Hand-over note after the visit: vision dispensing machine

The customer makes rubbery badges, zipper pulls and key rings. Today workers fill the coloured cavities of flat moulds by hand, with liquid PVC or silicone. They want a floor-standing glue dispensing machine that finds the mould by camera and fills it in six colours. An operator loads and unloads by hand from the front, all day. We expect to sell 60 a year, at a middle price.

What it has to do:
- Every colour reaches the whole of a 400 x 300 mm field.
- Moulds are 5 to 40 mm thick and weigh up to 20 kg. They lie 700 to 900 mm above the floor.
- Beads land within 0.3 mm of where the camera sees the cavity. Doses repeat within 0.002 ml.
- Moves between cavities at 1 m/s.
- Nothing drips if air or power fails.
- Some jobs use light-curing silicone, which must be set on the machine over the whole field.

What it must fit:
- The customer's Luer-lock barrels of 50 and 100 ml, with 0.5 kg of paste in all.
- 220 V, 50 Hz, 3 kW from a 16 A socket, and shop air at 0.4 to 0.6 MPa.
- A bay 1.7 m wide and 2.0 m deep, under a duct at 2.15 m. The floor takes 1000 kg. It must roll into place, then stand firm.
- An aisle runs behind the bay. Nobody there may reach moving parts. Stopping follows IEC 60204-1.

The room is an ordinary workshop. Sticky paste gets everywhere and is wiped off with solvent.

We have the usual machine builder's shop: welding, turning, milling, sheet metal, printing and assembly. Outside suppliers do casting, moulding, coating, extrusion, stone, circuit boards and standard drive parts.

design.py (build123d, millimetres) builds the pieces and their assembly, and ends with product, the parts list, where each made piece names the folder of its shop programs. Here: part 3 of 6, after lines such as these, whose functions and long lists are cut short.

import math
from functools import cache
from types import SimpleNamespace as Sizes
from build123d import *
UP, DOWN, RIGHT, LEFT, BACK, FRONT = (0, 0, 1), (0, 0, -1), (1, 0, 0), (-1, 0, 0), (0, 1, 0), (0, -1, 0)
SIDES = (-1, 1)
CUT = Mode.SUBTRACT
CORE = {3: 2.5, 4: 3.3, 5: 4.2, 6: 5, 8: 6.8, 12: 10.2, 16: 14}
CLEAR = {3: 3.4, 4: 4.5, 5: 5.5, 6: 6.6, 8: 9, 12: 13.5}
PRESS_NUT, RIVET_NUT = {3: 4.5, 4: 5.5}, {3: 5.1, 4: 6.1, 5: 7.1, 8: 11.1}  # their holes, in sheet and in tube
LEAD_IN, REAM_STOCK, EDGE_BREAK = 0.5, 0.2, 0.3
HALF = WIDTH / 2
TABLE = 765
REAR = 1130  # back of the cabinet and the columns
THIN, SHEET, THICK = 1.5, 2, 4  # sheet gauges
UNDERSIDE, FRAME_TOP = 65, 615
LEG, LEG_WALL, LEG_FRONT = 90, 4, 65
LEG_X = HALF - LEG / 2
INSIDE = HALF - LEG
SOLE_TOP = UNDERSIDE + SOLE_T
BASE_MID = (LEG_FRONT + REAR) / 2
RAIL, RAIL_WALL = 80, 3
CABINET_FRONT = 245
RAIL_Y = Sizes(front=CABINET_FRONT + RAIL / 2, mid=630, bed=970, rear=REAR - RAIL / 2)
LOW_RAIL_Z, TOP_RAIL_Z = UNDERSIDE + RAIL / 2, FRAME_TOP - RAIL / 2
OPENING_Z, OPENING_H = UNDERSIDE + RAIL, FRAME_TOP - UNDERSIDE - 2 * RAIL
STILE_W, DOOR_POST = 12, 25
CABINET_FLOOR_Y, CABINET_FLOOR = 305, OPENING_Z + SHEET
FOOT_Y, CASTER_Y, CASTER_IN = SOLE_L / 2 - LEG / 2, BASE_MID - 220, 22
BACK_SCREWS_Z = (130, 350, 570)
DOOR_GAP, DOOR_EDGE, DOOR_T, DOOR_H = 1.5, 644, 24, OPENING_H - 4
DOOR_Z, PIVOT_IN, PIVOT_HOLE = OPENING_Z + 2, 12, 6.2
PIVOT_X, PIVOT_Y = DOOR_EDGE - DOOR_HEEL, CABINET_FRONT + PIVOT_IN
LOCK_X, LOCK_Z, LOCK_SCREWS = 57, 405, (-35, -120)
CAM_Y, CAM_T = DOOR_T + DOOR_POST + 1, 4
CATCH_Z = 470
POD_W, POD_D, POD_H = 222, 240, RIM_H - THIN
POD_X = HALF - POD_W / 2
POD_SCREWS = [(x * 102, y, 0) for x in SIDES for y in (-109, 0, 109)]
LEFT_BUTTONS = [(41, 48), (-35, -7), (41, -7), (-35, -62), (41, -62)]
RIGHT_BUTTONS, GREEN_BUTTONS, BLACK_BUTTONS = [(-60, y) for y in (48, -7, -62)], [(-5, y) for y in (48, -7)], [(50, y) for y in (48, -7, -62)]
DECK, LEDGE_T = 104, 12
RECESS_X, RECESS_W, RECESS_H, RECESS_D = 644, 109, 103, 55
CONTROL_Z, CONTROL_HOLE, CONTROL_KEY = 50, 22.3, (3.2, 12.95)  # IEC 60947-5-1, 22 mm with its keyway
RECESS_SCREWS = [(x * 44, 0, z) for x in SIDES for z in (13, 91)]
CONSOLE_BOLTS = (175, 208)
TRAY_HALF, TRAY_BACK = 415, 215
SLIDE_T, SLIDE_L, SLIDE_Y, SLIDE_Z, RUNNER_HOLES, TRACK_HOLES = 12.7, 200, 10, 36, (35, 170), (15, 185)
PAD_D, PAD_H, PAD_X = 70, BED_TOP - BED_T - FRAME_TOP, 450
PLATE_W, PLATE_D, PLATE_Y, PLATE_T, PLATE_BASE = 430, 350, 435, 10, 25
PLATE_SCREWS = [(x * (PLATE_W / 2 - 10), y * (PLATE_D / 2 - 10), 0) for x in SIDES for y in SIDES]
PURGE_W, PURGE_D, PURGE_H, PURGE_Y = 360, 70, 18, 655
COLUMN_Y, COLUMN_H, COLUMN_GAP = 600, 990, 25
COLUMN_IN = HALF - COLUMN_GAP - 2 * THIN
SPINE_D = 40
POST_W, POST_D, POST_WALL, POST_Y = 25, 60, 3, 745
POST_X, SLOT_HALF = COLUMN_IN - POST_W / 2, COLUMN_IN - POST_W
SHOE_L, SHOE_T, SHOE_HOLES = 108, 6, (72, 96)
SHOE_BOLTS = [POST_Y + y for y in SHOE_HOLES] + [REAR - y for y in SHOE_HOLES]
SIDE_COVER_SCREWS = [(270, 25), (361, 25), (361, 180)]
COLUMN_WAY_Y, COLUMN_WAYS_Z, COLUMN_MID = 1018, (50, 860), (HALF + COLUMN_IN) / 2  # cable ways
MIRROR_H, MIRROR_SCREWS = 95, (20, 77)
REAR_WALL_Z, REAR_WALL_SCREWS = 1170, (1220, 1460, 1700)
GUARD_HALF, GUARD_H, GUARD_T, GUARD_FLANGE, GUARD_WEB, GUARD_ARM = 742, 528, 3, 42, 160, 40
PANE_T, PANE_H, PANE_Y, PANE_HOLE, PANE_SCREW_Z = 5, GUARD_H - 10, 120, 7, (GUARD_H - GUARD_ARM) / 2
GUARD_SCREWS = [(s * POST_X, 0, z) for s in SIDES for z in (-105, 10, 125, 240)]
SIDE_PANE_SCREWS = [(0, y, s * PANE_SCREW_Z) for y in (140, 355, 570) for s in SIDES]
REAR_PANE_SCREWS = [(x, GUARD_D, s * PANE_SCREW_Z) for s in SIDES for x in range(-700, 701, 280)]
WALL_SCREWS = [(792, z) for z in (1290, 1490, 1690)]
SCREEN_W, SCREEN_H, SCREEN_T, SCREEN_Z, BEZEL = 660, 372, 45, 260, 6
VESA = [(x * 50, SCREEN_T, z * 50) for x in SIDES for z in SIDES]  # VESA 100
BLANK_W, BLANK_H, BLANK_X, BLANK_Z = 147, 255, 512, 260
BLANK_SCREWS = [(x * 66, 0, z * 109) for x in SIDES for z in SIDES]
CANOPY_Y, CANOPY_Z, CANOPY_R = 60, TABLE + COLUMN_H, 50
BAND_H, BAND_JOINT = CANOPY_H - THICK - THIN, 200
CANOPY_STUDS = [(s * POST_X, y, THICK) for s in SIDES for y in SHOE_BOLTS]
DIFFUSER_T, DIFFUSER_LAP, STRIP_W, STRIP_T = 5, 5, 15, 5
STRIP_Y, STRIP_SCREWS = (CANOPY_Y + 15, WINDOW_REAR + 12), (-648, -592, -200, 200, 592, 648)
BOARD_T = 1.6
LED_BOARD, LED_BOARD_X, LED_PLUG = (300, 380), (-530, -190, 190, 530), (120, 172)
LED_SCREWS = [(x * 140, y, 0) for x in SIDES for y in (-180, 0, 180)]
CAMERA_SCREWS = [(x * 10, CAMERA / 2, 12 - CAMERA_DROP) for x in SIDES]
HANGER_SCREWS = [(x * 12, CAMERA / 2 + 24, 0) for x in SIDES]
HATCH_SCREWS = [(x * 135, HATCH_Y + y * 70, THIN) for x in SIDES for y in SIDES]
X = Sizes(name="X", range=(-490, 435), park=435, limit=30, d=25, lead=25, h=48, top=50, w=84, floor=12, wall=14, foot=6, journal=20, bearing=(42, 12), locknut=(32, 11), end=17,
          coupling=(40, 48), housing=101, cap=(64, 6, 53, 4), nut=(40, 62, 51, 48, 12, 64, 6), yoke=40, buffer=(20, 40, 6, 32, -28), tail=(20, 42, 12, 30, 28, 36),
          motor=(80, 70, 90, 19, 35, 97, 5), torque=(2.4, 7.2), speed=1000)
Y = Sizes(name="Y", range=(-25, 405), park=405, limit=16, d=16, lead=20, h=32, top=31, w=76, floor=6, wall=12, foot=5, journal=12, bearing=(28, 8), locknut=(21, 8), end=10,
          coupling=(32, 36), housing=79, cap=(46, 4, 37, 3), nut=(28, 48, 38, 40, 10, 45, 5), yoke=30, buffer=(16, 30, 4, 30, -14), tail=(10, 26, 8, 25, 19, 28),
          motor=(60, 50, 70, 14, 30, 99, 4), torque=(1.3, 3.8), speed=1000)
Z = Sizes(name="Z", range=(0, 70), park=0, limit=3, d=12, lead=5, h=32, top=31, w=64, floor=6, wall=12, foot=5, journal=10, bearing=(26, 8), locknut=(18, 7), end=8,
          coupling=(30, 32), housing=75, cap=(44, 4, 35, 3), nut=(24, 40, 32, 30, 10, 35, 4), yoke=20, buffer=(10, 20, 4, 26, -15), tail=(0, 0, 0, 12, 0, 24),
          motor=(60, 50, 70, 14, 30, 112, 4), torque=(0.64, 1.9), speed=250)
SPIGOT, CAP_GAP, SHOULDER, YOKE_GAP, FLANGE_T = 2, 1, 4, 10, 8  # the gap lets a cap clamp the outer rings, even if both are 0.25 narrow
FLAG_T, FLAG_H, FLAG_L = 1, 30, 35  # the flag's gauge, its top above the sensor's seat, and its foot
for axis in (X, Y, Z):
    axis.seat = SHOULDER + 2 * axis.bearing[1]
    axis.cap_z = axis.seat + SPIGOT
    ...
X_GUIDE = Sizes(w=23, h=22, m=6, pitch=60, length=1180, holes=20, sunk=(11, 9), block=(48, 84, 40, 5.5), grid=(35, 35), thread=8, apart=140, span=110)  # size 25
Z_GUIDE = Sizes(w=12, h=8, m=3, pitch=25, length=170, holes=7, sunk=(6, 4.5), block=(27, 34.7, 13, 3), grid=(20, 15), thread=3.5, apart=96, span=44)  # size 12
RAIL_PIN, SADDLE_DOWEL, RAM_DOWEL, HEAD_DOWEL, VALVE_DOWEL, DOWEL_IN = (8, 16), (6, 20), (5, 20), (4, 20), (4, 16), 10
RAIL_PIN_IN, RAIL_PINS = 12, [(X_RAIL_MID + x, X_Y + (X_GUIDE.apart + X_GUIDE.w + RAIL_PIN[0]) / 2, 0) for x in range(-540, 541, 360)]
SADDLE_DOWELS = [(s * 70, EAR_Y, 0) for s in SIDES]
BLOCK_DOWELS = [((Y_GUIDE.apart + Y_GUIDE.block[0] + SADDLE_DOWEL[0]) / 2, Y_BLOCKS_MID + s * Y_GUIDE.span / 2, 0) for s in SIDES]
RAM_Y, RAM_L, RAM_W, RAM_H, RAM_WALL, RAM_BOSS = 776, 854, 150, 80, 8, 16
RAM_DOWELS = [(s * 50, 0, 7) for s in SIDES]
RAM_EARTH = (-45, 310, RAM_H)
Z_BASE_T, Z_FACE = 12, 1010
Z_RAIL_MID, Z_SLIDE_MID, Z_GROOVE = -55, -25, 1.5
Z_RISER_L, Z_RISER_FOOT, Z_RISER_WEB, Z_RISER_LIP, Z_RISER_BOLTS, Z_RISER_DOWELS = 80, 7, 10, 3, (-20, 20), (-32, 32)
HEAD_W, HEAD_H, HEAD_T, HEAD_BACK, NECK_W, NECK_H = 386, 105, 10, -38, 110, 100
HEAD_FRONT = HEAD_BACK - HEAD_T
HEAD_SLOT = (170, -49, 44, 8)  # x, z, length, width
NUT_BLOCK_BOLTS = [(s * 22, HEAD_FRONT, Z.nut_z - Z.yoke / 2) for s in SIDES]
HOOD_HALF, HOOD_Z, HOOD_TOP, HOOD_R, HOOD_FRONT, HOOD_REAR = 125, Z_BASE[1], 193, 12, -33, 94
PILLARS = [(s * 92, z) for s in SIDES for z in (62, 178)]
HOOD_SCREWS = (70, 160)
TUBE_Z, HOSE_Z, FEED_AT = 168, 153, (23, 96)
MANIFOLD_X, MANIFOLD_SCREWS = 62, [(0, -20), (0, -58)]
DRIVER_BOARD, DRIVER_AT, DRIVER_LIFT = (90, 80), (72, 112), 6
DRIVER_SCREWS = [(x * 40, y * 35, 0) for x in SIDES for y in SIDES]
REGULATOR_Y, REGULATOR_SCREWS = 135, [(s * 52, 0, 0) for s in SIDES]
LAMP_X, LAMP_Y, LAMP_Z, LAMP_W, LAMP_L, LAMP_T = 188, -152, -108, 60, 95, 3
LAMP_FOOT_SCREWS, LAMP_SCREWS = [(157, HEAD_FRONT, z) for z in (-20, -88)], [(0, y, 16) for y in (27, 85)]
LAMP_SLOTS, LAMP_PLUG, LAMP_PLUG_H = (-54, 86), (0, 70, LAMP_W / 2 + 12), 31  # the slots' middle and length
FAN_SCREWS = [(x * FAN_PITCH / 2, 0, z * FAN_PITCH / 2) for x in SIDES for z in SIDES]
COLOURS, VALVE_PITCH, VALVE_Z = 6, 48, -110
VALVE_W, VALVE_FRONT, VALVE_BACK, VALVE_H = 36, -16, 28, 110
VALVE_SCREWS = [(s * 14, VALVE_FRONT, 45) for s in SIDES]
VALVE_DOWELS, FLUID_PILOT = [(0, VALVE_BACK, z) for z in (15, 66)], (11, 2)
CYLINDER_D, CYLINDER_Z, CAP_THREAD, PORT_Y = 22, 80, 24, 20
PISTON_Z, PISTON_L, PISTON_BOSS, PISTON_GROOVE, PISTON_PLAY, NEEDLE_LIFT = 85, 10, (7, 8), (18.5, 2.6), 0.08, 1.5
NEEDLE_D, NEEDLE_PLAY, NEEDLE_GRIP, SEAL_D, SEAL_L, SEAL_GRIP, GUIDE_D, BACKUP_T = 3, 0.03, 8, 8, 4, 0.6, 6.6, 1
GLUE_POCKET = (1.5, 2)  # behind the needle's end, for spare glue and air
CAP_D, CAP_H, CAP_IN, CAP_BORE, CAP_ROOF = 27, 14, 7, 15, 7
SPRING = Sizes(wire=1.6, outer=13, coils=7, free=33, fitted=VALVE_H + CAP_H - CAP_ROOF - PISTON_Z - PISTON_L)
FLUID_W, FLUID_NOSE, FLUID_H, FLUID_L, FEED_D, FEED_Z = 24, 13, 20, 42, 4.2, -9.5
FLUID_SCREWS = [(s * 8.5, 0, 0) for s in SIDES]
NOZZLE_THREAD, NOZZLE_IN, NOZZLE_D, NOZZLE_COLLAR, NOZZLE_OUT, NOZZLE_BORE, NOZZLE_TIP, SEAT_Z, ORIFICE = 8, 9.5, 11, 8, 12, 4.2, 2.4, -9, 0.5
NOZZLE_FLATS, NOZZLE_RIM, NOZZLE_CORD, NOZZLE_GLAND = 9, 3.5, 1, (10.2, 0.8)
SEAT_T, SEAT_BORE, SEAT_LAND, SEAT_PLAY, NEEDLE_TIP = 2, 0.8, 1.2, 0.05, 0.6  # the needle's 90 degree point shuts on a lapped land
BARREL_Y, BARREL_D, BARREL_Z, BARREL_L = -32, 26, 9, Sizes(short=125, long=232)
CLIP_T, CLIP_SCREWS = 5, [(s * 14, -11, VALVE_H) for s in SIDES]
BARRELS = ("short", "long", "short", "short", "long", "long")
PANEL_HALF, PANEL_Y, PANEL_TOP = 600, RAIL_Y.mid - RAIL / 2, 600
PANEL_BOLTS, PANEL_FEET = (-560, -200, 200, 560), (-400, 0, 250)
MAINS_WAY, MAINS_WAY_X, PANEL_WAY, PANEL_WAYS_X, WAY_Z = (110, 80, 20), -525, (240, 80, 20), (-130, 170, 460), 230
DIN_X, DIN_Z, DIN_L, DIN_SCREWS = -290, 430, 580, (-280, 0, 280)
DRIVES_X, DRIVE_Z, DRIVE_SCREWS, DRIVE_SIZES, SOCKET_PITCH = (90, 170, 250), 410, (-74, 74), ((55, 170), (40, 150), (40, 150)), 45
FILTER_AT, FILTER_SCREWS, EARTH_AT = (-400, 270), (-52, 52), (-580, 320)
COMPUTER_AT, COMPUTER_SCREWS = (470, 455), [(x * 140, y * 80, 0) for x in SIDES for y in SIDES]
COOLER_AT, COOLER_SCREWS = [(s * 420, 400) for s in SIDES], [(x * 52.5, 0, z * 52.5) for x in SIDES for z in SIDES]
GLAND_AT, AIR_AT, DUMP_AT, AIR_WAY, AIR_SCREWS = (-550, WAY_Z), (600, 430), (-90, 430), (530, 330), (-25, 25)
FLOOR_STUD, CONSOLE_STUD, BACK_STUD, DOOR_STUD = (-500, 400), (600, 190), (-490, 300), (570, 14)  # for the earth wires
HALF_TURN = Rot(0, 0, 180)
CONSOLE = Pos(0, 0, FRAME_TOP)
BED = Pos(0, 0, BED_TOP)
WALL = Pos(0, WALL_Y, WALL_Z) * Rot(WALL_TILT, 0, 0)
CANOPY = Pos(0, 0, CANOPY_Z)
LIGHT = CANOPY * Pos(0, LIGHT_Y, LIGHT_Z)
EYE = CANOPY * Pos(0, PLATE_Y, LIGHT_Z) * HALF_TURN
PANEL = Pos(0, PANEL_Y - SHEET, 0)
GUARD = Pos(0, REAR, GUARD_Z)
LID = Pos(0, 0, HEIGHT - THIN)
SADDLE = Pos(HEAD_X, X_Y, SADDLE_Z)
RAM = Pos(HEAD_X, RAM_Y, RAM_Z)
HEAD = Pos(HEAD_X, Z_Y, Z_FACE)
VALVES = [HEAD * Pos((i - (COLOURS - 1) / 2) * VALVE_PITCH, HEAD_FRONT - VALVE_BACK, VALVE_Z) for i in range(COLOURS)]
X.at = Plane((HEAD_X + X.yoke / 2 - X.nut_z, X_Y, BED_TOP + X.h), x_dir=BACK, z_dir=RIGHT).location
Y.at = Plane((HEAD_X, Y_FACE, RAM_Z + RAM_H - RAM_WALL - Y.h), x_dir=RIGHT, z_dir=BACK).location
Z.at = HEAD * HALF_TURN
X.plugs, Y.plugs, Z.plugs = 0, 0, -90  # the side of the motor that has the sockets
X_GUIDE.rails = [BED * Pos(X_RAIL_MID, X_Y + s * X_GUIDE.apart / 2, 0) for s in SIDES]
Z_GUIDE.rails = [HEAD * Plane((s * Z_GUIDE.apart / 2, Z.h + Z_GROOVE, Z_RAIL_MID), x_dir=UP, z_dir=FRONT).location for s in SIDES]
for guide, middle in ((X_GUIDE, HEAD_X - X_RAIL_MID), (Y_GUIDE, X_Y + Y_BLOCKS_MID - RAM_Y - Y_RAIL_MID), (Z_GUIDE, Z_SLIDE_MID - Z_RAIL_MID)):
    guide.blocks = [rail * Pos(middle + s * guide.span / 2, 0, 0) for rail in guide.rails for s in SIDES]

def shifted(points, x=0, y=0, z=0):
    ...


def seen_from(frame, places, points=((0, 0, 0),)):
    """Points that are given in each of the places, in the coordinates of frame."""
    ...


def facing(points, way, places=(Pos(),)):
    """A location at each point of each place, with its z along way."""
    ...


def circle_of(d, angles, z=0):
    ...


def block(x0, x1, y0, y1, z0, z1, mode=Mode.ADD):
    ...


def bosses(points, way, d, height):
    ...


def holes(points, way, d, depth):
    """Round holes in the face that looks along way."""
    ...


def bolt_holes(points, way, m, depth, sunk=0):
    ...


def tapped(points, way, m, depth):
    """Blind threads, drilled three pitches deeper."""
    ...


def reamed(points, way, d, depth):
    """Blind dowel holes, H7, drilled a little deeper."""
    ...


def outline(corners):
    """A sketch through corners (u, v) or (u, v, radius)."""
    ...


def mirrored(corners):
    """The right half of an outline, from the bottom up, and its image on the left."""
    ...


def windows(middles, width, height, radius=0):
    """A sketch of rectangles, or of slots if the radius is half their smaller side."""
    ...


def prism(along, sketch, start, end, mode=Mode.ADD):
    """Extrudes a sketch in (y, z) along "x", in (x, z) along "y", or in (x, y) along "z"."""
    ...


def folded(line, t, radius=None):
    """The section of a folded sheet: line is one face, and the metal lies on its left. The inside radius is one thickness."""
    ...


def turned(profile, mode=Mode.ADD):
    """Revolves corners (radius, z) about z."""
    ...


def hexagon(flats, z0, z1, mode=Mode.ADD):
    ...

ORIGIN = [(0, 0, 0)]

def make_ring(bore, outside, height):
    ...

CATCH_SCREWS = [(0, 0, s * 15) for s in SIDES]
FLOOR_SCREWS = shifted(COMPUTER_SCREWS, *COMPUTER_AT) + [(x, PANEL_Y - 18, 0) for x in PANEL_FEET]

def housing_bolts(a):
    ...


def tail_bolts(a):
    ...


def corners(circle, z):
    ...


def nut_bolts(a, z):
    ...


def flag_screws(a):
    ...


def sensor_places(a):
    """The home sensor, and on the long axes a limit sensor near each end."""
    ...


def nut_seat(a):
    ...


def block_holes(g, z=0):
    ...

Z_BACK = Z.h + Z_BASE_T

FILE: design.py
Z_RISER_D = Z.h + Z_GROOVE - Z_GUIDE.block[2] - HEAD_BACK
Z_RISERS = [HEAD * Pos(s * Z_GUIDE.apart / 2, HEAD_BACK + Z_RISER_D, Z_SLIDE_MID) * Rot(0, 90 - 90 * s, 0) for s in SIDES]
RISER_DOWELS = [(0, -Z_RISER_D, z) for z in Z_RISER_DOWELS]
HEAD_DOWELS, PLATE_DOWELS = seen_from(HEAD, Z_RISERS[1:], RISER_DOWELS), seen_from(HEAD, VALVES, VALVE_DOWELS)


@cache
def make_z_riser():
    side = Z_GUIDE.block[0] / 2
    with BuildPart() as riser:
        block(-side - 0.5, side, -Z_RISER_FOOT, 0, -Z_RISER_L / 2, Z_RISER_L / 2)
        block(side, side + Z_RISER_LIP, -Z_RISER_FOOT, Z_RISER_LIP, -Z_RISER_L / 2, Z_RISER_L / 2)
        block(-Z_RISER_WEB / 2, Z_RISER_WEB / 2, -Z_RISER_D, 0, -Z_RISER_L / 2, Z_RISER_L / 2)
        bolt_holes(seen_from(Z_RISERS[0], Z_GUIDE.blocks[:2], block_holes(Z_GUIDE)), BACK, 3, Z_RISER_FOOT)
        tapped([(0, -Z_RISER_D, z) for z in Z_RISER_BOLTS], FRONT, 5, 12)
        reamed(RISER_DOWELS, FRONT, HEAD_DOWEL[0], DOWEL_IN)
    return riser.part


def make_z_nut_housing():
    with BuildPart() as housing:
        block(-Z.w / 2, Z.w / 2, YOKE_GAP - Z.h, -HEAD_BACK, -Z.yoke, 0)
        nut_seat(Z)
        tapped([(x, -HEAD_BACK, -Z.yoke / 2) for x, _, _ in NUT_BLOCK_BOLTS], BACK, 5, 13)
    return housing.part


def make_hood():
    with BuildPart() as hood:
        prism("y", folded([(HOOD_HALF, HOOD_Z), (HOOD_HALF, HOOD_TOP), (-HOOD_HALF, HOOD_TOP), (-HOOD_HALF, HOOD_Z)], THIN, HOOD_R), HOOD_FRONT, HOOD_REAR)
        bolt_holes([(HOOD_HALF, Z.h + Z_BASE_T / 2, z) for z in HOOD_SCREWS], RIGHT, 4, 2 * HOOD_HALF)
        prism("x", windows([FEED_AT], 9, 26, 4.5), -HOOD_HALF, HOOD_HALF, CUT)
    return hood.part


@cache
def make_hood_face():
    with BuildPart() as face:
        prism("y", outline(mirrored([(HOOD_HALF, HOOD_Z, 2), (HOOD_HALF, HOOD_TOP, HOOD_R + THIN)])), -THIN, 0)
        prism("y", windows([(s * 37, TUBE_Z) for s in SIDES], 68, 6, 3), -THIN, 0, CUT)
        prism("y", windows([(i * MANIFOLD_X, HOSE_Z) for i in (-1, 0, 1)], 46, 9, 4.5), -THIN, 0, CUT)
        prism("y", windows([(i * 28, HOSE_Z - 14) for i in range(-2, 3)], 22, 5, 2.5), -THIN, 0, CUT)
        bolt_holes([(x, 0, z) for x, z in PILLARS], BACK, 4, THIN)
    return face.part


@cache
def make_solenoid_bank():
    with BuildPart() as bank:
        block(-26, 26, -18, 0, -68, 8)
        prism("y", windows([(16 * i, -39) for i in (-1, 0, 1)], 15, 26), -44, -18)
        block(-26, 26, -42, -18, -8, 8)
        bosses([(16 * i, -42, 0) for i in (-1, 0, 1)], FRONT, 11, 8)
        bolt_holes([(x, 0, z) for x, z in MANIFOLD_SCREWS], BACK, 4, 18)
    return bank.part


def make_regulator_bank():
    """Each barrel's pressure is set, read and let off at the monitor."""
    with BuildPart() as bank:
        block(-58, 58, -20, 20, 0, 6)
        block(-46, 46, -20, 20, 0, 42)
        prism("z", windows([(15 * i - 37.5, 0) for i in range(COLOURS)], 14, 40, 1), 42, 68)
        bosses([(15 * i - 37.5, -20, 30) for i in range(COLOURS)], FRONT, 9, 6)
        bolt_holes(REGULATOR_SCREWS, DOWN, 4, 6)
    return bank.part


def make_driver_board():
    with BuildPart() as board:
        Box(*DRIVER_BOARD, BOARD_T, align=(Align.CENTER, Align.CENTER, Align.MIN))
        holes(DRIVER_SCREWS, DOWN, 3.2, BOARD_T)
    return board.part


# ---------------------------------------------------------------- Head


def make_head_plate():
    x, z, length, width = HEAD_SLOT
    with BuildPart() as plate:
        prism("y", outline(mirrored([(HEAD_W / 2, -HEAD_H, 2), (HEAD_W / 2, -6), (HEAD_W / 2 - 6, 0), (NECK_W / 2, 0, 10), (NECK_W / 2, NECK_H, 2)])), HEAD_FRONT, HEAD_BACK)
        prism("y", windows([(s * x, z) for s in SIDES], width, length, width / 2), HEAD_FRONT, HEAD_BACK, CUT)
        prism("y", windows([(s * x, z - 40) for s in SIDES], 6, 16, 3), HEAD_FRONT, HEAD_BACK, CUT)
        bolt_holes(seen_from(HEAD, Z_RISERS, [(0, -Z_RISER_D, z) for z in Z_RISER_BOLTS]), BACK, 5, HEAD_T)
        bolt_holes(NUT_BLOCK_BOLTS, FRONT, 5, HEAD_T, sunk=5.5)
        holes(HEAD_DOWELS, BACK, HEAD_DOWEL[0], HEAD_T)  # H7
        holes(PLATE_DOWELS, FRONT, VALVE_DOWEL[0], HEAD_T)  # H7
        holes(shifted(seen_from(HEAD, VALVES, VALVE_SCREWS), y=VALVE_BACK - VALVE_FRONT) + LAMP_FOOT_SCREWS, FRONT, 4, HEAD_T)
    return plate.part


AIR_DRILLING, RING_LEAD_Z = CYLINDER_Z + 2.5, VALVE_H - CAP_IN - 3


@cache
def make_valve_body():
    top = (0, 0, VALVE_H)
    with BuildPart() as body:
        prism("z", windows([(0, (VALVE_FRONT + VALVE_BACK) / 2)], VALVE_W, VALVE_BACK - VALVE_FRONT), 0, VALVE_H)
        holes([top], UP, CAP_THREAD, CAP_IN + 1)  # M24 x 1
        holes([top], UP, CAP_THREAD - 1, VALVE_H - RING_LEAD_Z)
        turned([(0, RING_LEAD_Z), ((CAP_THREAD - 1) / 2, RING_LEAD_Z), (0, RING_LEAD_Z - (CAP_THREAD - 1) / 2 / math.tan(math.radians(30)))], CUT)  # leads the O-ring in
        holes([top], UP, CYLINDER_D, VALVE_H - CYLINDER_Z)
        holes([top], UP, SEAL_D, VALVE_H - CYLINDER_Z + SEAL_L + BACKUP_T)
        holes([top], UP, GUIDE_D, VALVE_H)
        holes([(0, PORT_Y, VALVE_H)], UP, 5, 6)  # air comes down here and goes across under the piston
        holes([(0, PORT_Y, VALVE_H)], UP, CORE[5], VALVE_H - CYLINDER_Z)
        holes([(0, VALVE_BACK, AIR_DRILLING)], BACK, 4, 5.5)
        holes([(0, VALVE_BACK, AIR_DRILLING)], BACK, CORE[4], VALVE_BACK - 7)
        holes([(0, VALVE_FRONT, RING_LEAD_Z + 1)], FRONT, 1.5, -VALVE_FRONT - 10)  # vents the spring's room
        holes([(0, VALVE_FRONT, 12)], FRONT, 2, -VALVE_FRONT - 1)  # weeps if a seal fails
        bolt_holes(VALVE_SCREWS, FRONT, 4, VALVE_BACK - VALVE_FRONT)
        reamed(VALVE_DOWELS, BACK, VALVE_DOWEL[0], VALVE_DOWEL[1] - HEAD_T + 1)
        holes(ORIGIN, DOWN, FLUID_PILOT[0], FLUID_PILOT[1] + 0.1)  # H7; centres the fluid block on the needle
        tapped(FLUID_SCREWS, DOWN, 3, 7)
        tapped(CLIP_SCREWS, UP, 3, 7)
    return body.part


@cache
def make_piston():
    r, (boss, rise), (groove, wide), mid = (CYLINDER_D - PISTON_PLAY) / 2, PISTON_BOSS, PISTON_GROOVE, PISTON_L / 2
    with BuildPart() as piston:
        turned([(0, 0), (r - 0.3, 0), (r, 0.3), (r, mid - wide / 2), (groove / 2, mid - wide / 2), (groove / 2, mid + wide / 2), (r, mid + wide / 2),
                (r, PISTON_L), (boss / 2, PISTON_L), (boss / 2, PISTON_L + rise), (0, PISTON_L + rise)])
        holes(ORIGIN, DOWN, NEEDLE_D, NEEDLE_GRIP)  # its floor bears on the needle, so that the glue only has to lift it
        holes(ORIGIN, DOWN, GLUE_POCKET[0], NEEDLE_GRIP + GLUE_POCKET[1])
    return piston.part


@cache
def make_o_ring(bore, cord):
    with BuildPart() as ring:
        Torus((bore + cord) / 2, cord / 2)
    return ring.part


def seat_z(radius):
    """The height of the cone that needle and seat share."""
    return SEAT_Z + SEAT_T + radius - SEAT_LAND / 2


@cache
def make_valve_seat():
    r, bore, land = (NOZZLE_BORE - SEAT_PLAY) / 2, SEAT_BORE / 2, SEAT_LAND / 2
    with BuildPart() as insert:
        turned([(bore, SEAT_Z), (r, SEAT_Z), (r, seat_z(land)), (land, seat_z(land)), (bore, seat_z(bore))])
    return insert.part


@cache
def make_needle():
    r, tip, top = (NEEDLE_D - NEEDLE_PLAY) / 2, NEEDLE_TIP / 2, FLUID_H + PISTON_Z + NEEDLE_GRIP
    with BuildPart() as needle:
        turned([(0, seat_z(tip)), (tip, seat_z(tip)), (r, seat_z(r)), (r, top), (0, top)])
    return needle.part


@cache
def make_valve_cap():
    r = CAP_THREAD / 2
    with BuildPart() as cap:
        turned([(0, -CAP_IN), (r - 0.7, -CAP_IN), (r, 0.7 - CAP_IN), (r, -2), (r - 0.8, -2), (r - 0.8, 0), (CAP_D / 2, 0), (CAP_D / 2, CAP_H - LEAD_IN), (CAP_D / 2 - LEAD_IN, CAP_H), (0, CAP_H)])
        holes([(0, 0, -CAP_IN)], DOWN, CAP_BORE, CAP_IN + CAP_H - CAP_ROOF)
        holes([(0, 0, CAP_H)], UP, 6, CAP_ROOF)
        holes(circle_of(20, (0, 180), CAP_H), UP, 2.6, 4)  # for a pin spanner
    return cap.part


@cache
def make_valve_spring():
    with BuildPart() as spring:
        add(make_ring(SPRING.outer - 2 * SPRING.wire, SPRING.outer, SPRING.fitted))
    return spring.part


@cache
def make_fluid_block():
    pad, nose = FLUID_W / 2, FLUID_NOSE / 2
    with BuildPart() as fluid:
        prism("z", outline(mirrored([(nose, -FLUID_L, 1), (nose, -17, 8), (pad + 1, -10, 2), (pad + 1, 10, 1)])), -FLUID_H, 0)
        bosses(ORIGIN, UP, FLUID_PILOT[0] - 0.03, FLUID_PILOT[1])
        holes([(0, 0, FLUID_PILOT[1])], UP, SEAL_D, SEAL_L + BACKUP_T)
        holes(ORIGIN, UP, FEED_D, FLUID_H)
        holes([(0, 0, -FLUID_H)], DOWN, *NOZZLE_GLAND)  # the nozzle seats on the metal round its O-ring, so its tip comes back to the same height
        holes([(0, 0, -FLUID_H)], DOWN, NOZZLE_THREAD, NOZZLE_IN + 1)  # M8 x 1
        holes([(0, 0, -FLUID_H)], DOWN, NOZZLE_THREAD - 1, NOZZLE_IN + 3)
        holes([(0, -FLUID_L, FEED_Z)], FRONT, 5, 6.5)
        holes([(0, -FLUID_L, FEED_Z)], FRONT, FEED_D, FLUID_L)
        holes([(0, BARREL_Y, 0)], UP, 5, 5.5)
        holes([(0, BARREL_Y, 0)], UP, FEED_D, -FEED_Z)
        bolt_holes(FLUID_SCREWS, UP, 3, FLUID_H)
    return fluid.part


@cache
def make_nozzle():
    r = NOZZLE_THREAD / 2
    with BuildPart() as nozzle:
        turned([(ORIFICE / 2, -NOZZLE_OUT), (NOZZLE_TIP / 2, -NOZZLE_OUT), (NOZZLE_D / 2, -NOZZLE_COLLAR), (NOZZLE_D / 2, 0), (r - 0.8, 0), (r - 0.8, 1.5), (r, 1.5), (r, NOZZLE_IN - 0.7), (r - 0.7, NOZZLE_IN),
                (NOZZLE_BORE / 2, NOZZLE_IN), (NOZZLE_BORE / 2, SEAT_Z), (ORIFICE / 2, SEAT_Z)])
        for s in SIDES:
            block(-NOZZLE_D, NOZZLE_D, s * NOZZLE_FLATS / 2, s * NOZZLE_D, -NOZZLE_OUT, -NOZZLE_RIM, CUT)
    return nozzle.part


@cache
def make_barrel_clip():
    """The barrel drops through it onto its fitting; it takes knocks off the Luer lock."""
    with BuildPart() as clip:
        prism("z", outline(mirrored([(VALVE_W / 2, BARREL_Y - 7, 2), (VALVE_W / 2, -6, 2)])), VALVE_H, VALVE_H + CLIP_T)
        holes([(0, BARREL_Y, VALVE_H)], DOWN, BARREL_D + 0.6, CLIP_T)
        holes([(0, 0, VALVE_H)], DOWN, CAP_D + 1, CLIP_T)
        bolt_holes(CLIP_SCREWS, DOWN, 3, CLIP_T)
    return clip.part


@cache
def make_air_fitting():
    with BuildPart() as fitting:
        turned([(0, -4), (2.5, -4), (2.5, 0), (4.5, 0), (4.5, 14), (3.5, 14), (3.5, 15), (4.75, 15), (4.75, 16.5), (0, 16.5)])
        hexagon(9, 0, 5)
        holes([(0, 0, -4)], DOWN, 2.5, 20.5)
    return fitting.part


@cache
def make_luer_fitting():  # ISO 80369-7
    with BuildPart() as fitting:
        turned([(0, -4), (2.5, -4), (2.5, 0), (3.9, 0), (3.9, BARREL_Z + 6), (0, BARREL_Z + 6)])
        hexagon(10, 0, 6)
        holes([(0, 0, -4)], DOWN, 3, BARREL_Z + 10)
    return fitting.part


BARREL_R = BARREL_D / 2 - 1.4


@cache
def make_barrel(length):
    with BuildPart() as barrel:
        turned([(0, 0), (5.5, 0), (5.5, 8), (BARREL_D / 2, 21, 6), (BARREL_D / 2, length - 2.5), (19, length - 2.5), (19, length), (0, length)])
        prism("z", windows([(0, s * (BARREL_D / 2 + 5.2)) for s in SIDES], 40, 10), length - 2.5, length, CUT)
        turned([(0, 0), (3.9, 0), (3.9, 6), (1.5, 6), (1.5, 9), (4, 9), (BARREL_R, 22), (BARREL_R, length), (0, length)], CUT)
    return barrel.part


def make_paste(level):
    with BuildPart() as paste:
        turned([(0, 9), (4, 9), (BARREL_R, 22), (BARREL_R, level), (0, level)])
    return paste.part


@cache
def make_barrel_adapter():
    with BuildPart() as adapter:
        turned([(0, -8), (BARREL_R, -8), (BARREL_R, 0), (19.3, 0), (19.3, -2.6), (17, -2.6), (17, -4.6), (21, -4.6), (21, 5, 1), (0, 5)])
        prism("z", windows([(0, s * 19) for s in SIDES], 44, 10), -5, 5, CUT)
        prism("z", windows([(0, s * 12) for s in SIDES], 44, 14), -5, 0, CUT)
        bosses(ORIGIN, DOWN, 2 * BARREL_R, 8)
        holes([(0, 0, 5)], UP, 5, 6)
        holes([(0, 0, 5)], UP, 3, 13)
    return adapter.part


def make_lamp_bracket():
    """Its slots set the lamp's height."""
    middle, length = LAMP_SLOTS
    with BuildPart() as bracket:
        prism("z", folded([(LAMP_X, LAMP_Y + 15), (LAMP_X, HEAD_FRONT), (LAMP_X - 39, HEAD_FRONT)], LAMP_T), -HEAD_H, -5)
        fillet(bracket.edges().filter_by(Axis.X).group_by(Axis.Y)[0], 6)
        prism("y", windows([(LAMP_FOOT_SCREWS[0][0], middle)], CLEAR[4], length, CLEAR[4] / 2), HEAD_FRONT - LAMP_T, HEAD_FRONT, CUT)
        prism("x", windows([(LAMP_Y + y, middle) for _, y, _ in LAMP_SCREWS], CLEAR[4], length, CLEAR[4] / 2), LAMP_X - LAMP_T, LAMP_X, CUT)
    return bracket.part

def make_lamp():
    """Sets light-curing silicone and inks. It stays off with PVC, which is fused in the oven afterwards."""
    half = LAMP_W / 2
    with BuildPart() as lamp:
        prism("y", windows(ORIGIN, LAMP_W, LAMP_W, 3), 0, LAMP_L)
        prism("z", windows([(x, 22) for x in range(-16, 17, 8)], 4, 44), -half, half - 4, CUT)
        bosses([(0, 70, half)], UP, 46, 12)
        holes([(0, 70, -half)], DOWN, 30, 3)
        holes([LAMP_PLUG], UP, 12, 7)
        holes(FAN_SCREWS, FRONT, 3, 10)
        holes(shifted(LAMP_SCREWS, x=-half), LEFT, 4, 8)
    return lamp.part


def make_lamp_plug():
    with BuildPart() as plug:
        turned([(0, -6), (6, -6), (6, 0), (11, 0), (11, 3), (9, 8), (6.5, 8), (6.5, 25), (5, 25), (5, LAMP_PLUG_H), (0, LAMP_PLUG_H)])
        hexagon(22, 0, 3)
    return plug.part


@cache
def make_fan(size, depth, pitch, hole):
    with BuildPart() as fan:
        prism("y", windows(ORIGIN, size, size, 4), -depth, 0)
        holes(ORIGIN, BACK, size - 4, depth)
        bosses(ORIGIN, FRONT, 0.4 * size, depth - 1)
        with BuildSketch() as blades:
            with PolarLocations(0.32 * size, 7):
                Rectangle(0.35 * size, 0.12 * size, rotation=20)
        prism("y", blades.sketch, -depth / 2 - 1, -depth / 2 + 1)
        holes([(x * pitch / 2, 0, z * pitch / 2) for x in SIDES for z in SIDES], BACK, hole, depth)
    return fan.part


def make_fan_guard():
    with BuildPart() as guard:
        with BuildSketch() as wires:
            for r in (25, 19, 13, 7):
                Circle(r + 0.7)
                Circle(r - 0.7, mode=CUT)
            with PolarLocations(20, 4, start_angle=45):
                Rectangle(26, 1.6)
            with Locations(*[(x, z) for x, _, z in FAN_SCREWS]):
                Circle(3.4)
                Circle(1.7, mode=CUT)
        prism("y", wires.sketch, -THIN, 0)
    return guard.part


# ---------------------------------------------------------------- Electrics and air supply

# On the mounting rail: x, width, height, depth
MODULES = {"Terminal row": (-525, 90, 60, 48), "Breaker": (-450, 36, 84, 72), "Contactor": (-400, 45, 80, 90), "Stop relay": (-352, 45, 100, 115),
           "Control supply": (-295, 63, 125, 114), "Light supply": (-220, 40, 125, 114), "Dimmer": (-165, 36, 90, 60), "IO module": (-86, 100, 90, 55), "Fuse row": (-18, 30, 72, 56)}
PLATE_NUTS = ([(DIN_X + x, 0, DIN_Z) for x in DIN_SCREWS] + [(x, 0, DRIVE_Z + z) for x in DRIVES_X for z in DRIVE_SCREWS]
              + [(FILTER_AT[0], 0, FILTER_AT[1] + z) for z in FILTER_SCREWS] + [(EARTH_AT[0], 0, EARTH_AT[1])])


def make_electrical_plate():
    with BuildPart() as plate:
        prism("x", folded([(-28, CABINET_FLOOR), (SHEET, CABINET_FLOOR), (SHEET, PANEL_TOP)], SHEET), -PANEL_HALF, PANEL_HALF)
        prism("y", windows([(MAINS_WAY_X, WAY_Z)], *MAINS_WAY), 0, SHEET, CUT)
        prism("y", windows([(x, WAY_Z) for x in PANEL_WAYS_X], *PANEL_WAY), 0, SHEET, CUT)
        bolt_holes([(x, 0, TOP_RAIL_Z) for x in PANEL_BOLTS], FRONT, 5, SHEET)
        bolt_holes([(x, SHEET - 18, CABINET_FLOOR) for x in PANEL_FEET], DOWN, 4, SHEET)
        holes(PLATE_NUTS, FRONT, PRESS_NUT[4], SHEET)
    return plate.part


def make_mounting_rail():  # EN 60715, 35 x 7.5
    with BuildPart() as bar:
        prism("x", outline([(0, -13.5), (0, 13.5), (-6.5, 13.5), (-6.5, 17.5), (-7.5, 17.5), (-7.5, 12.5), (-1, 12.5), (-1, -12.5), (-7.5, -12.5), (-7.5, -17.5), (-6.5, -17.5), (-6.5, -13.5)]), -DIN_L / 2, DIN_L / 2)
        bolt_holes([(x, 0, 0) for x in DIN_SCREWS], BACK, 4, 1)
    return bar.part


def make_module(name):
    _, w, h, d = MODULES[name]
    side = [(-7.5, 17.55), (-6.45, 17.55), (-6.45, 16.9), (-4.5, 17.9), (-4.5, 19), (-7.5, 19), (-7.5, h / 2), (18 - d, h / 2), (18 - d, h / 2 - 18), (-d, h / 2 - 18)]
    with BuildPart() as module:
        prism("x", outline(side + [(y, -z) for y, z in reversed(side)]), -w / 2, w / 2)
        count = max(2, w // 12)
        holes([((i - (count - 1) / 2) * w / count, 18 - d, s * (h / 2 - 9)) for i in range(count) for s in SIDES], FRONT, 5, 6)
    return module.part


@cache
def make_servo_drive(width, depth):
    with BuildPart() as drive:
        block(-width / 2, width / 2, -4, 0, -80, 80)
        block(-width / 2, width / 2, -depth, -4, -68, 68)
        prism("z", windows([(width / 2 - 5, -y) for y in range(14, depth - 40, 9)], 10, 5), -68, 68, CUT)
        prism("y", windows([(s * width / 4, row * SOCKET_PITCH) for s in SIDES for row in (-1, 0, 1)], 13, 36), -depth - 10, -depth)
        bolt_holes([(0, 0, z) for z in DRIVE_SCREWS], BACK, 4, 4)
    return drive.part


@cache
def make_earth_lug():
    with BuildPart() as lug:
        bosses(ORIGIN, UP, 9, 1)
        block(-2.5, 2.5, 0, 7, 0, 1)
        block(-2.5, 2.5, 7, 16, 0, 5)
        holes(ORIGIN, DOWN, 4.3, 1)
    return lug.part


def make_mains_filter():
    with BuildPart() as case:
        block(-28, 28, -2, 0, -60, 60)
        prism("y", windows(ORIGIN, 56, 88, 4), -42, -2)
        bolt_holes([(0, 0, z) for z in FILTER_SCREWS], BACK, 4, 2)
    return case.part


def make_computer():
    with BuildPart() as computer:
        block(-150, 150, -100, 100, 0, 2)
        block(-128, 128, -110, 110, 2, 130)
        prism("z", windows([(x, 0) for x in range(-115, 116, 10)], 5, 220), 112, 130, CUT)
        bolt_holes(COMPUTER_SCREWS, DOWN, 4, 2)
    return computer.part


@cache
def make_gland():
    with BuildPart() as gland:
        turned([(0, -9), (10, -9), (10, 0), (11, 0), (11, 20), (8, 26), (0, 26)])
        hexagon(24, 0, 5)
        hexagon(24, 9, 19)
        holes([(0, 0, -9)], DOWN, 12, 35)
    return gland.part


def make_mains_plug():  # IEC 60309, two poles and earth
    with BuildPart() as plug:
        turned([(0, 0), (11, 0), (14, 25), (24, 45), (27, 88), (27, 94), (21.7, 94), (21.7, 130), (19, 130), (19, 95), (0, 95)])
        bosses(circle_of(17.5, (30, 150, 270), 95), UP, 5, 32)
    return plug.part


def make_filter_regulator():
    with BuildPart() as unit:
        block(-31, 31, 0, 3, -8, 36)
        block(-20, 20, 3, 50, 10, 48)
        bosses([(0, 28, 48)], UP, 30, 42)
        bosses([(0, 28, 10)], DOWN, 36, 72)
        bosses([(0, 50, 29)], BACK, 38, 16)
        bosses([(20, 26, 29)], RIGHT, 15, 8)
        bosses([(20, 26, 29)], RIGHT, 11, 28)  # nipple for the shop's air hose
        bolt_holes([(x, 0, 0) for x in AIR_SCREWS], FRONT, 4, 3)
    return unit.part


def make_dump_valve():
    with BuildPart() as unit:
        block(-31, 31, -3, 0, -8, 36)
        block(-22, 22, -36, -3, 10, 50)
        block(-14, 14, -32, -6, 50, 96)
        bolt_holes([(x, 0, 0) for x in AIR_SCREWS], BACK, 4, 3)
    return unit.part


# ---------------------------------------------------------------- Where the pieces go

CASTERS = [Pos(s * (LEG_X - CASTER_IN), BASE_MID + y * CASTER_Y, UNDERSIDE) for s in SIDES for y in SIDES]
LOCK = Pos(LOCK_X, CABINET_FRONT, LOCK_Z)
CATCH = Pos(-DOOR_POST / 2, CABINET_FRONT + DOOR_T + DOOR_POST / 2, CATCH_Z)
PODS = [CONSOLE * Pos(s * POD_X, POD_D / 2, POD_H) for s in SIDES]
RECESSES = [CONSOLE * Pos(s * RECESS_X, RECESS_D, 0) for s in SIDES]
CONTROLS = [place * Pos(0, -THIN, CONTROL_Z) * Rot(90, 0, 0) for place in RECESSES]
SLIDES = [CONSOLE * Pos(s * TRAY_HALF, SLIDE_Y, SLIDE_Z) * Rot(0, 90 - 90 * s, 0) for s in SIDES]
ON_LEDGE = CONSOLE * Pos(0, 0, DECK + LEDGE_T)
SCREEN = WALL * Pos(0, 0, SCREEN_Z)
SIDE_COVERS = [Pos(s * (COLUMN_IN - THIN / 2), COLUMN_Y, TABLE) for s in SIDES]
GUARD_DECKS = [GUARD * Rot(0, turn, 0) for turn in (0, 180)]
BLANKS = [WALL * Pos(s * BLANK_X, 0, BLANK_Z) for s in SIDES]
LED_BOARDS = [LIGHT * Pos(x, 0, 0) * Rot(0, 180, 0) for x in LED_BOARD_X]
HOOD_FACES = [HEAD * Pos(0, HOOD_FRONT, 0), HEAD * Pos(0, HOOD_REAR, 0) * HALF_TURN]
SOLENOIDS = [HEAD * Pos(s * MANIFOLD_X, Z.h, HOSE_Z) for s in SIDES]
REGULATORS = RAM * Pos(0, REGULATOR_Y, RAM_H)
DRIVER = HEAD * Pos(DRIVER_AT[0], Z_BACK + DRIVER_LIFT, DRIVER_AT[1]) * Rot(-90, 0, 0)
BARREL_FEET = [valve * Pos(0, BARREL_Y, BARREL_Z) for valve in VALVES]
BARREL_TOPS = [foot * Pos(0, 0, getattr(BARREL_L, size)) for foot, size in zip(BARREL_FEET, BARRELS)]
COMPUTER = Pos(*COMPUTER_AT, CABINET_FLOOR)
# Earth points, with the wire along their y: screws in the electrical plate and the ram; studs on the cabinet's floor, the console, the back panel and the doors
EARTH_SCREWS = [PANEL * Pos(EARTH_AT[0], 0, EARTH_AT[1]) * Rot(90, 0, 0), RAM * Pos(*RAM_EARTH) * Rot(0, 0, 90)]
EARTH_STUDS = {"Cabinet floor-1": Pos(*FLOOR_STUD, OPENING_Z), "Console floor-1": CONSOLE * Pos(*CONSOLE_STUD, 0), "Back panel-1": Pos(BACK_STUD[0], REAR + SHEET, BACK_STUD[1]) * Rot(90, 0, 0) * HALF_TURN,
               **{f"{name} door-1": Pos(s * DOOR_STUD[0], CABINET_FRONT + DOOR_STUD[1], DOOR_Z + DOOR_H) * Rot(0, 180, 0) for name, s in (("Left", -1), ("Right", 1))}}
EARTH_LUGS = EARTH_SCREWS + [stud * Pos(0, 0, THIN if "door" in host else SHEET) for host, stud in EARTH_STUDS.items()]
COOLERS = [Pos(x, REAR, z) for x, z in COOLER_AT]
AIR, DUMP = Pos(AIR_AT[0], REAR + SHEET, AIR_AT[1]), Pos(DUMP_AT[0], REAR, DUMP_AT[1])
for axis in (X, Y, Z):
    axis.motor_at = axis.at * Pos(0, 0, axis.housing) * Rot(0, 0, axis.plugs)


def dowel_pair(name, host, points, way, places):
    """A round dowel at the first point, and a diamond one at the second, pressed in with its lands square to the line between them."""
    first, second = points
    clocked = Plane(second, x_dir=Vector(second) - Vector(first), z_dir=way).location
    return {f"{name} dowel": {host: facing([first], way, places)}, f"{name} diamond dowel": {host: [place * clocked for place in places]}}


# The nuts, studs and dowels that are set in tubes, sheets and plates: their places on each host
BOTH = list(enumerate(SIDES, 1))
SET_IN = {
    "M3 rivet nut": {"Door post-1": facing(CATCH_SCREWS, LEFT, [CATCH])},
    "M4 rivet nut": {**{f"Front post-{i}": facing([(s * POST_X, POST_Y, TABLE + z) for z in MIRROR_SCREWS], FRONT) for i, s in BOTH},
                     **{f"Inner skin-{i}": facing([(s * THIN / 2, y, z) for y, z in SIDE_COVER_SCREWS], (-s, 0, 0), [SIDE_COVERS[i - 1]]) for i, s in BOTH},
                     "Canopy lid-1": facing(HATCH_SCREWS, UP, [LID])},
    "M5 rivet nut": {**{f"Rear leg-{i}": facing([(s * LEG_X, REAR, z) for z in BACK_SCREWS_Z], BACK) for i, s in BOTH},
                     "Door sill-1": facing([(s * PIVOT_X, PIVOT_Y, OPENING_Z) for s in SIDES], UP),
                     "Bed rail-1": facing([(s * PIVOT_X, PIVOT_Y, OPENING_Z + OPENING_H) for s in SIDES], DOWN),
                     "Panel rail-1": facing([(x, PANEL_Y, TOP_RAIL_Z) for x in PANEL_BOLTS], FRONT),
                     **{f"Front post-{i}": facing([(s * SLOT_HALF, y, z) for y, z in WALL_SCREWS], (-s, 0, 0)) for i, s in BOTH},
                     **{f"Rear post-{i}": facing([(s * POST_X, REAR, z) for z in REAR_WALL_SCREWS], BACK) + facing(GUARD_SCREWS[4 * i - 4:4 * i], BACK, [GUARD]) for i, s in BOTH},
                     **{f"{name} guard cheek-1": facing(shifted(SIDE_PANE_SCREWS, x=s * GUARD_HALF), (s, 0, 0), [GUARD]) for name, s in (("Left", -1), ("Right", 1))},
                     **{f"Guard deck-{i}": facing([p for p in REAR_PANE_SCREWS if s * p[2] > 0], BACK, [GUARD]) for i, s in BOTH}},
    "M8 rivet nut": {**{f"Side rail-{i}": facing([(s * LEG_X, y, FRAME_TOP) for y in CONSOLE_BOLTS], UP) for i, s in BOTH},
                     **{f"{name} rim-1": facing([(s * POST_X, y, TABLE) for y in SHOE_BOLTS], UP) for name, s in (("Left", -1), ("Right", 1))}},
    "M3 press nut": {**{f"Recess-{i}": facing(shifted(RECESS_SCREWS, y=SHEET), BACK, [RECESSES[i - 1]]) for i, _ in BOTH},
                     "Light tray-1": facing([p for x in LED_BOARD_X for p in shifted(LED_SCREWS, x=x, z=SHEET)], UP, [LIGHT])},
    "M4 press nut": {"Cabinet floor-1": facing(shifted(FLOOR_SCREWS, z=OPENING_Z), DOWN),
                     "Back panel-1": facing([(x, -SHEET, 0) for x in AIR_SCREWS], FRONT, [AIR]),
                     **{f"Pod-{i}": facing(shifted(POD_SCREWS, z=-SHEET), DOWN, [PODS[i - 1]]) for i, _ in BOTH},
                     **{f"Slide web-{i}": facing([(SLIDE_T + SHEET, y, 0) for y in TRACK_HOLES], RIGHT, [SLIDES[i - 1]]) for i, _ in BOTH},
                     "Monitor wall-1": facing(shifted(BLANK_SCREWS, y=SHEET), BACK, BLANKS),
                     "Light tray-1": facing(shifted(HANGER_SCREWS, z=SHEET), UP, [EYE]),
                     "Electrical plate-1": facing(shifted(PLATE_NUTS, y=SHEET), BACK, [PANEL])},
    "Earth stud": {host: [place] for host, place in EARTH_STUDS.items()},
    "Canopy stud": {"Canopy floor-1": facing(CANOPY_STUDS, DOWN, [CANOPY])},
    **dowel_pair("Saddle", "X riser-2", shifted(SADDLE_DOWELS, z=-DOWEL_IN), UP, [SADDLE]),
    "Block dowel": {"Saddle plate-1": facing(BLOCK_DOWELS, UP, [SADDLE])},
    **dowel_pair("Ram", "Ram-1", shifted(RAM_DOWELS, y=DOWEL_IN), FRONT, [RAM]),
    **dowel_pair("Head", "Z riser-2", shifted(HEAD_DOWELS, y=DOWEL_IN), FRONT, [HEAD]),
    **dowel_pair("Valve", "Head plate-1", shifted(VALVE_DOWELS, y=HEAD_T), FRONT, VALVES),
}
HOSTS = {f"{name}-{n}": host for name, seats in SET_IN.items() for n, host in enumerate([host for host in seats for _ in seats[host]], 1)}


def set_in(name):
    return [place for places in SET_IN[name].values() for place in places]


def buttons(pod, spots, z=THIN):
    return [pod * Pos(x, y, z) for x, y in spots]


def on_valves(y=0, z=0):
    return [valve * Pos(0, y, z) for valve in VALVES]


PLACES = {
    # Base
    "Sole bar": [Pos(s * LEG_X, BASE_MID, UNDERSIDE) * Rot(0, 0, 90 - 90 * s) for s in SIDES],
    "Front leg": [Pos(s * LEG_X, LEG_FRONT + LEG / 2, SOLE_TOP) for s in SIDES],
    "Middle leg": [Pos(s * (INSIDE + RAIL / 2), RAIL_Y.front, SOLE_TOP) for s in SIDES],
    "Rear leg": [Pos(s * LEG_X, REAR - LEG / 2, SOLE_TOP) for s in SIDES],
    "Side rail": [Pos(s * LEG_X, BASE_MID, FRAME_TOP - LEG / 2) for s in SIDES],
    "Floor rail": [Pos(0, REAR - LEG / 2, LOW_RAIL_Z)],
    "Bed rail": [Pos(0, y, TOP_RAIL_Z) for y in (RAIL_Y.front, RAIL_Y.bed)],
    "Stile": [Pos(s * (INSIDE - STILE_W / 2), CABINET_FRONT + RAIL_WALL + DOOR_POST / 2, OPENING_Z) for s in SIDES],
    "Side panel": [Pos(s * (HALF - LEG_WALL - THIN / 2), BASE_MID, SOLE_TOP) for s in SIDES],
    "Knee panel": [Pos(s * (INSIDE + LEG_WALL + THIN / 2), LEG_FRONT + LEG, SOLE_TOP) for s in SIDES],
    "Levelling foot": [Pos(s * LEG_X, BASE_MID + y * FOOT_Y, 0) for s in SIDES for y in SIDES],
    "Foot nut": [Pos(s * LEG_X, BASE_MID + y * FOOT_Y, UNDERSIDE - 8) for s in SIDES for y in SIDES],
    "Caster fork": CASTERS,
    "Caster wheel": facing([(0, -30, 27 - UNDERSIDE)], RIGHT, CASTERS),
    "Caster axle head": [p for s in SIDES for p in facing([(s * 28.5, -30, 27 - UNDERSIDE)], (s, 0, 0), CASTERS)],
    "Back panel screw": facing([(s * LEG_X, REAR + SHEET, z) for s in SIDES for z in BACK_SCREWS_Z], BACK),
    # Doors
    "Door washer": [Pos(s * PIVOT_X, PIVOT_Y, OPENING_Z) for s in SIDES],
    "Door pivot": [p for z, way in ((OPENING_Z, UP), (OPENING_Z + OPENING_H, DOWN)) for p in facing([(s * PIVOT_X, PIVOT_Y, z) for s in SIDES], way)],
    "Cam screw": facing([(0, CAM_Y + CAM_T, 0)], BACK, [LOCK]),
    "Lock screw": facing([(0, THIN, z) for z in LOCK_SCREWS], BACK, [LOCK]),
    "Catch screw": facing(shifted(CATCH_SCREWS, x=-5), LEFT, [CATCH]),
    # Console
    "Pod": PODS,
    "Recess": RECESSES,
    "Console bolt": facing([(s * LEG_X, y, SHEET) for s in SIDES for y in CONSOLE_BOLTS], UP, [CONSOLE]),
    "Recess plate": RECESSES,
    "Recess screw": facing(shifted(RECESS_SCREWS, y=-THIN), FRONT, RECESSES),
    "Pod screw": facing(shifted(POD_SCREWS, z=THIN), UP, PODS),
    "Steel button": buttons(PODS[0], LEFT_BUTTONS) + buttons(PODS[1], RIGHT_BUTTONS),
    "Green button": buttons(PODS[1], GREEN_BUTTONS),
    "Black button": buttons(PODS[1], BLACK_BUTTONS),
    "Button nut": buttons(PODS[0], LEFT_BUTTONS, -3) + buttons(PODS[1], RIGHT_BUTTONS + GREEN_BUTTONS + BLACK_BUTTONS, -3),
    "Slide web": [CONSOLE * Pos(s * (TRAY_HALF + SLIDE_T + SHEET / 2), 0, 0) for s in SIDES],
    "Slide track": SLIDES,
    "Slide runner": SLIDES,
    "Track screw": facing([(SLIDE_T - THIN, y, 0) for y in TRACK_HOLES], LEFT, SLIDES),
    "Runner screw": facing([(-THIN, y, 0) for y in RUNNER_HOLES], LEFT, SLIDES),
    # Table
    "Bed pad": [Pos(s * PAD_X, y, FRAME_TOP) for s in SIDES for y in (RAIL_Y.front, RAIL_Y.bed)],
    "Bed bolt": facing([(s * PAD_X, y, FRAME_TOP - RAIL_WALL) for s in SIDES for y in (RAIL_Y.front, RAIL_Y.bed)], DOWN),
    "Rail pin": facing(shifted(RAIL_PINS, z=-RAIL_PIN_IN), UP, [BED]),
    "Plate screw": facing(shifted(PLATE_SCREWS, y=PLATE_Y, z=PLATE_BASE + PLATE_T - 6.5), UP, [BED]),
    "Purge tray end": [Pos(s * (PURGE_W - THIN) / 2, PURGE_Y, TABLE) for s in SIDES],
    # Columns and walls
    "Outer skin": [Pos(s * (HALF - THIN / 2), COLUMN_Y, TABLE) for s in SIDES],
    "Inner skin": [Pos(s * (COLUMN_IN + THIN / 2), COLUMN_Y, TABLE) for s in SIDES],
    "Column edge": [Pos(s * COLUMN_MID, COLUMN_Y, TABLE) for s in SIDES],
    "Column cover": SIDE_COVERS,
    "Column cover screw": [p for i, s in BOTH for p in facing([(-s * THIN / 2, y, z) for y, z in SIDE_COVER_SCREWS], (-s, 0, 0), [SIDE_COVERS[i - 1]])],
    "Column spine": [Pos(s * COLUMN_MID, y, TABLE) for s in SIDES for y in (POST_Y + SPINE_D / 2, REAR - SPINE_D / 2)],
    "Front post": [Pos(s * POST_X, POST_Y + POST_D / 2, TABLE) for s in SIDES],
    "Rear post": [Pos(s * POST_X, REAR - POST_D / 2, TABLE) for s in SIDES],
    "Post shoe": [Pos(s * POST_X, y, z) * Rot(0, 0, turn) for s in SIDES for y, turn in ((POST_Y, 0), (REAR, 180)) for z in (TABLE, CANOPY_Z - SHOE_T)],
    "Column bolt": facing([(s * POST_X, y, TABLE + SHOE_T) for s in SIDES for y in SHOE_BOLTS], UP),
    "Mirror screw": facing([(s * POST_X, POST_Y - THIN, TABLE + z) for s in SIDES for z in MIRROR_SCREWS], FRONT),
    "Wall screw": [p for s in SIDES for p in facing([(s * (SLOT_HALF - SHEET), y, z) for y, z in WALL_SCREWS], (-s, 0, 0))],
    "Monitor screw": facing(shifted(VESA, y=SHEET), BACK, [SCREEN]),
    "Blanking screw": facing(shifted(BLANK_SCREWS, y=-THIN), FRONT, BLANKS),
    "Rear wall screw": facing([(s * POST_X, REAR + THIN, z) for s in SIDES for z in REAR_WALL_SCREWS], BACK),
    # Rear guard
    "Guard deck": GUARD_DECKS,
    "Guard screw": facing(shifted(GUARD_SCREWS, y=GUARD_T), BACK, [GUARD]),
    "Side pane": [GUARD * Pos(s * (GUARD_HALF + PANE_T / 2), 0, 0) for s in SIDES],
    "Pane screw": [p for s in SIDES for p in facing(shifted(SIDE_PANE_SCREWS, x=s * (GUARD_HALF + PANE_T)), (s, 0, 0), [GUARD])] + facing(shifted(REAR_PANE_SCREWS, y=PANE_T), BACK, [GUARD]),
    # Canopy
    "Canopy side": [CANOPY * Pos(s * (HALF - THIN / 2), BAND_JOINT, THICK) for s in SIDES],
    "Canopy nut": facing(shifted(CANOPY_STUDS, z=-THICK - SHOE_T), DOWN, [CANOPY]),
    "Hatch screw": facing(shifted(HATCH_SCREWS, z=THIN), UP, [LID]),
    "Diffuser strip": [CANOPY * Pos(0, y, THICK + DIFFUSER_T) for y in STRIP_Y],
    "Diffuser screw": facing([(x, y, 0) for x in STRIP_SCREWS for y in STRIP_Y], DOWN, [CANOPY]),
    "LED board": LED_BOARDS,
    "LED board screw": facing(shifted(LED_SCREWS, z=BOARD_T), UP, LED_BOARDS),
    "Hanger screw": facing(shifted(HANGER_SCREWS, z=-10), DOWN, [EYE]),
    "Camera screw": facing(shifted(CAMERA_SCREWS, y=8), BACK, [EYE]),
    # X drive
    "X housing bolt": facing(shifted(housing_bolts(X), y=X.floor), BACK, [X.at]),
    "X cap screw": facing(corners(X.cap[2], X.cap_z + X.cap[1]), UP, [X.at]),
    "X thrust inner ring": [X.at * Pos(0, 0, SHOULDER + i * X.bearing[1]) for i in (0, 1)],
    "X thrust outer ring": [X.at * Pos(0, 0, SHOULDER + i * X.bearing[1]) for i in (0, 1)],
    "X nut screw": facing(nut_bolts(X, X.nut_z - X.yoke - X.nut[4]), DOWN, [X.at]),
    "X motor screw": facing(corners(X.motor[2], FLANGE_T), UP, [X.motor_at]),
    "X tail bolt": facing(shifted(tail_bolts(X), y=X.tail[5]), BACK, [X.at]),
    "X buffer": facing([(*X.buffer[3:], 0)], DOWN, [X.at]) + facing([(*X.buffer[3:], X.tail_z)], UP, [X.at]),
    "X sensor": sensor_places(X),
    "X sensor screw": facing([(0, 0, 3)], UP, sensor_places(X)),
    "X flag screw": facing(shifted(flag_screws(X), z=X.nut_z + FLAG_T), UP, [X.at]),
    "X rail": X_GUIDE.rails,
    "X block": X_GUIDE.blocks,
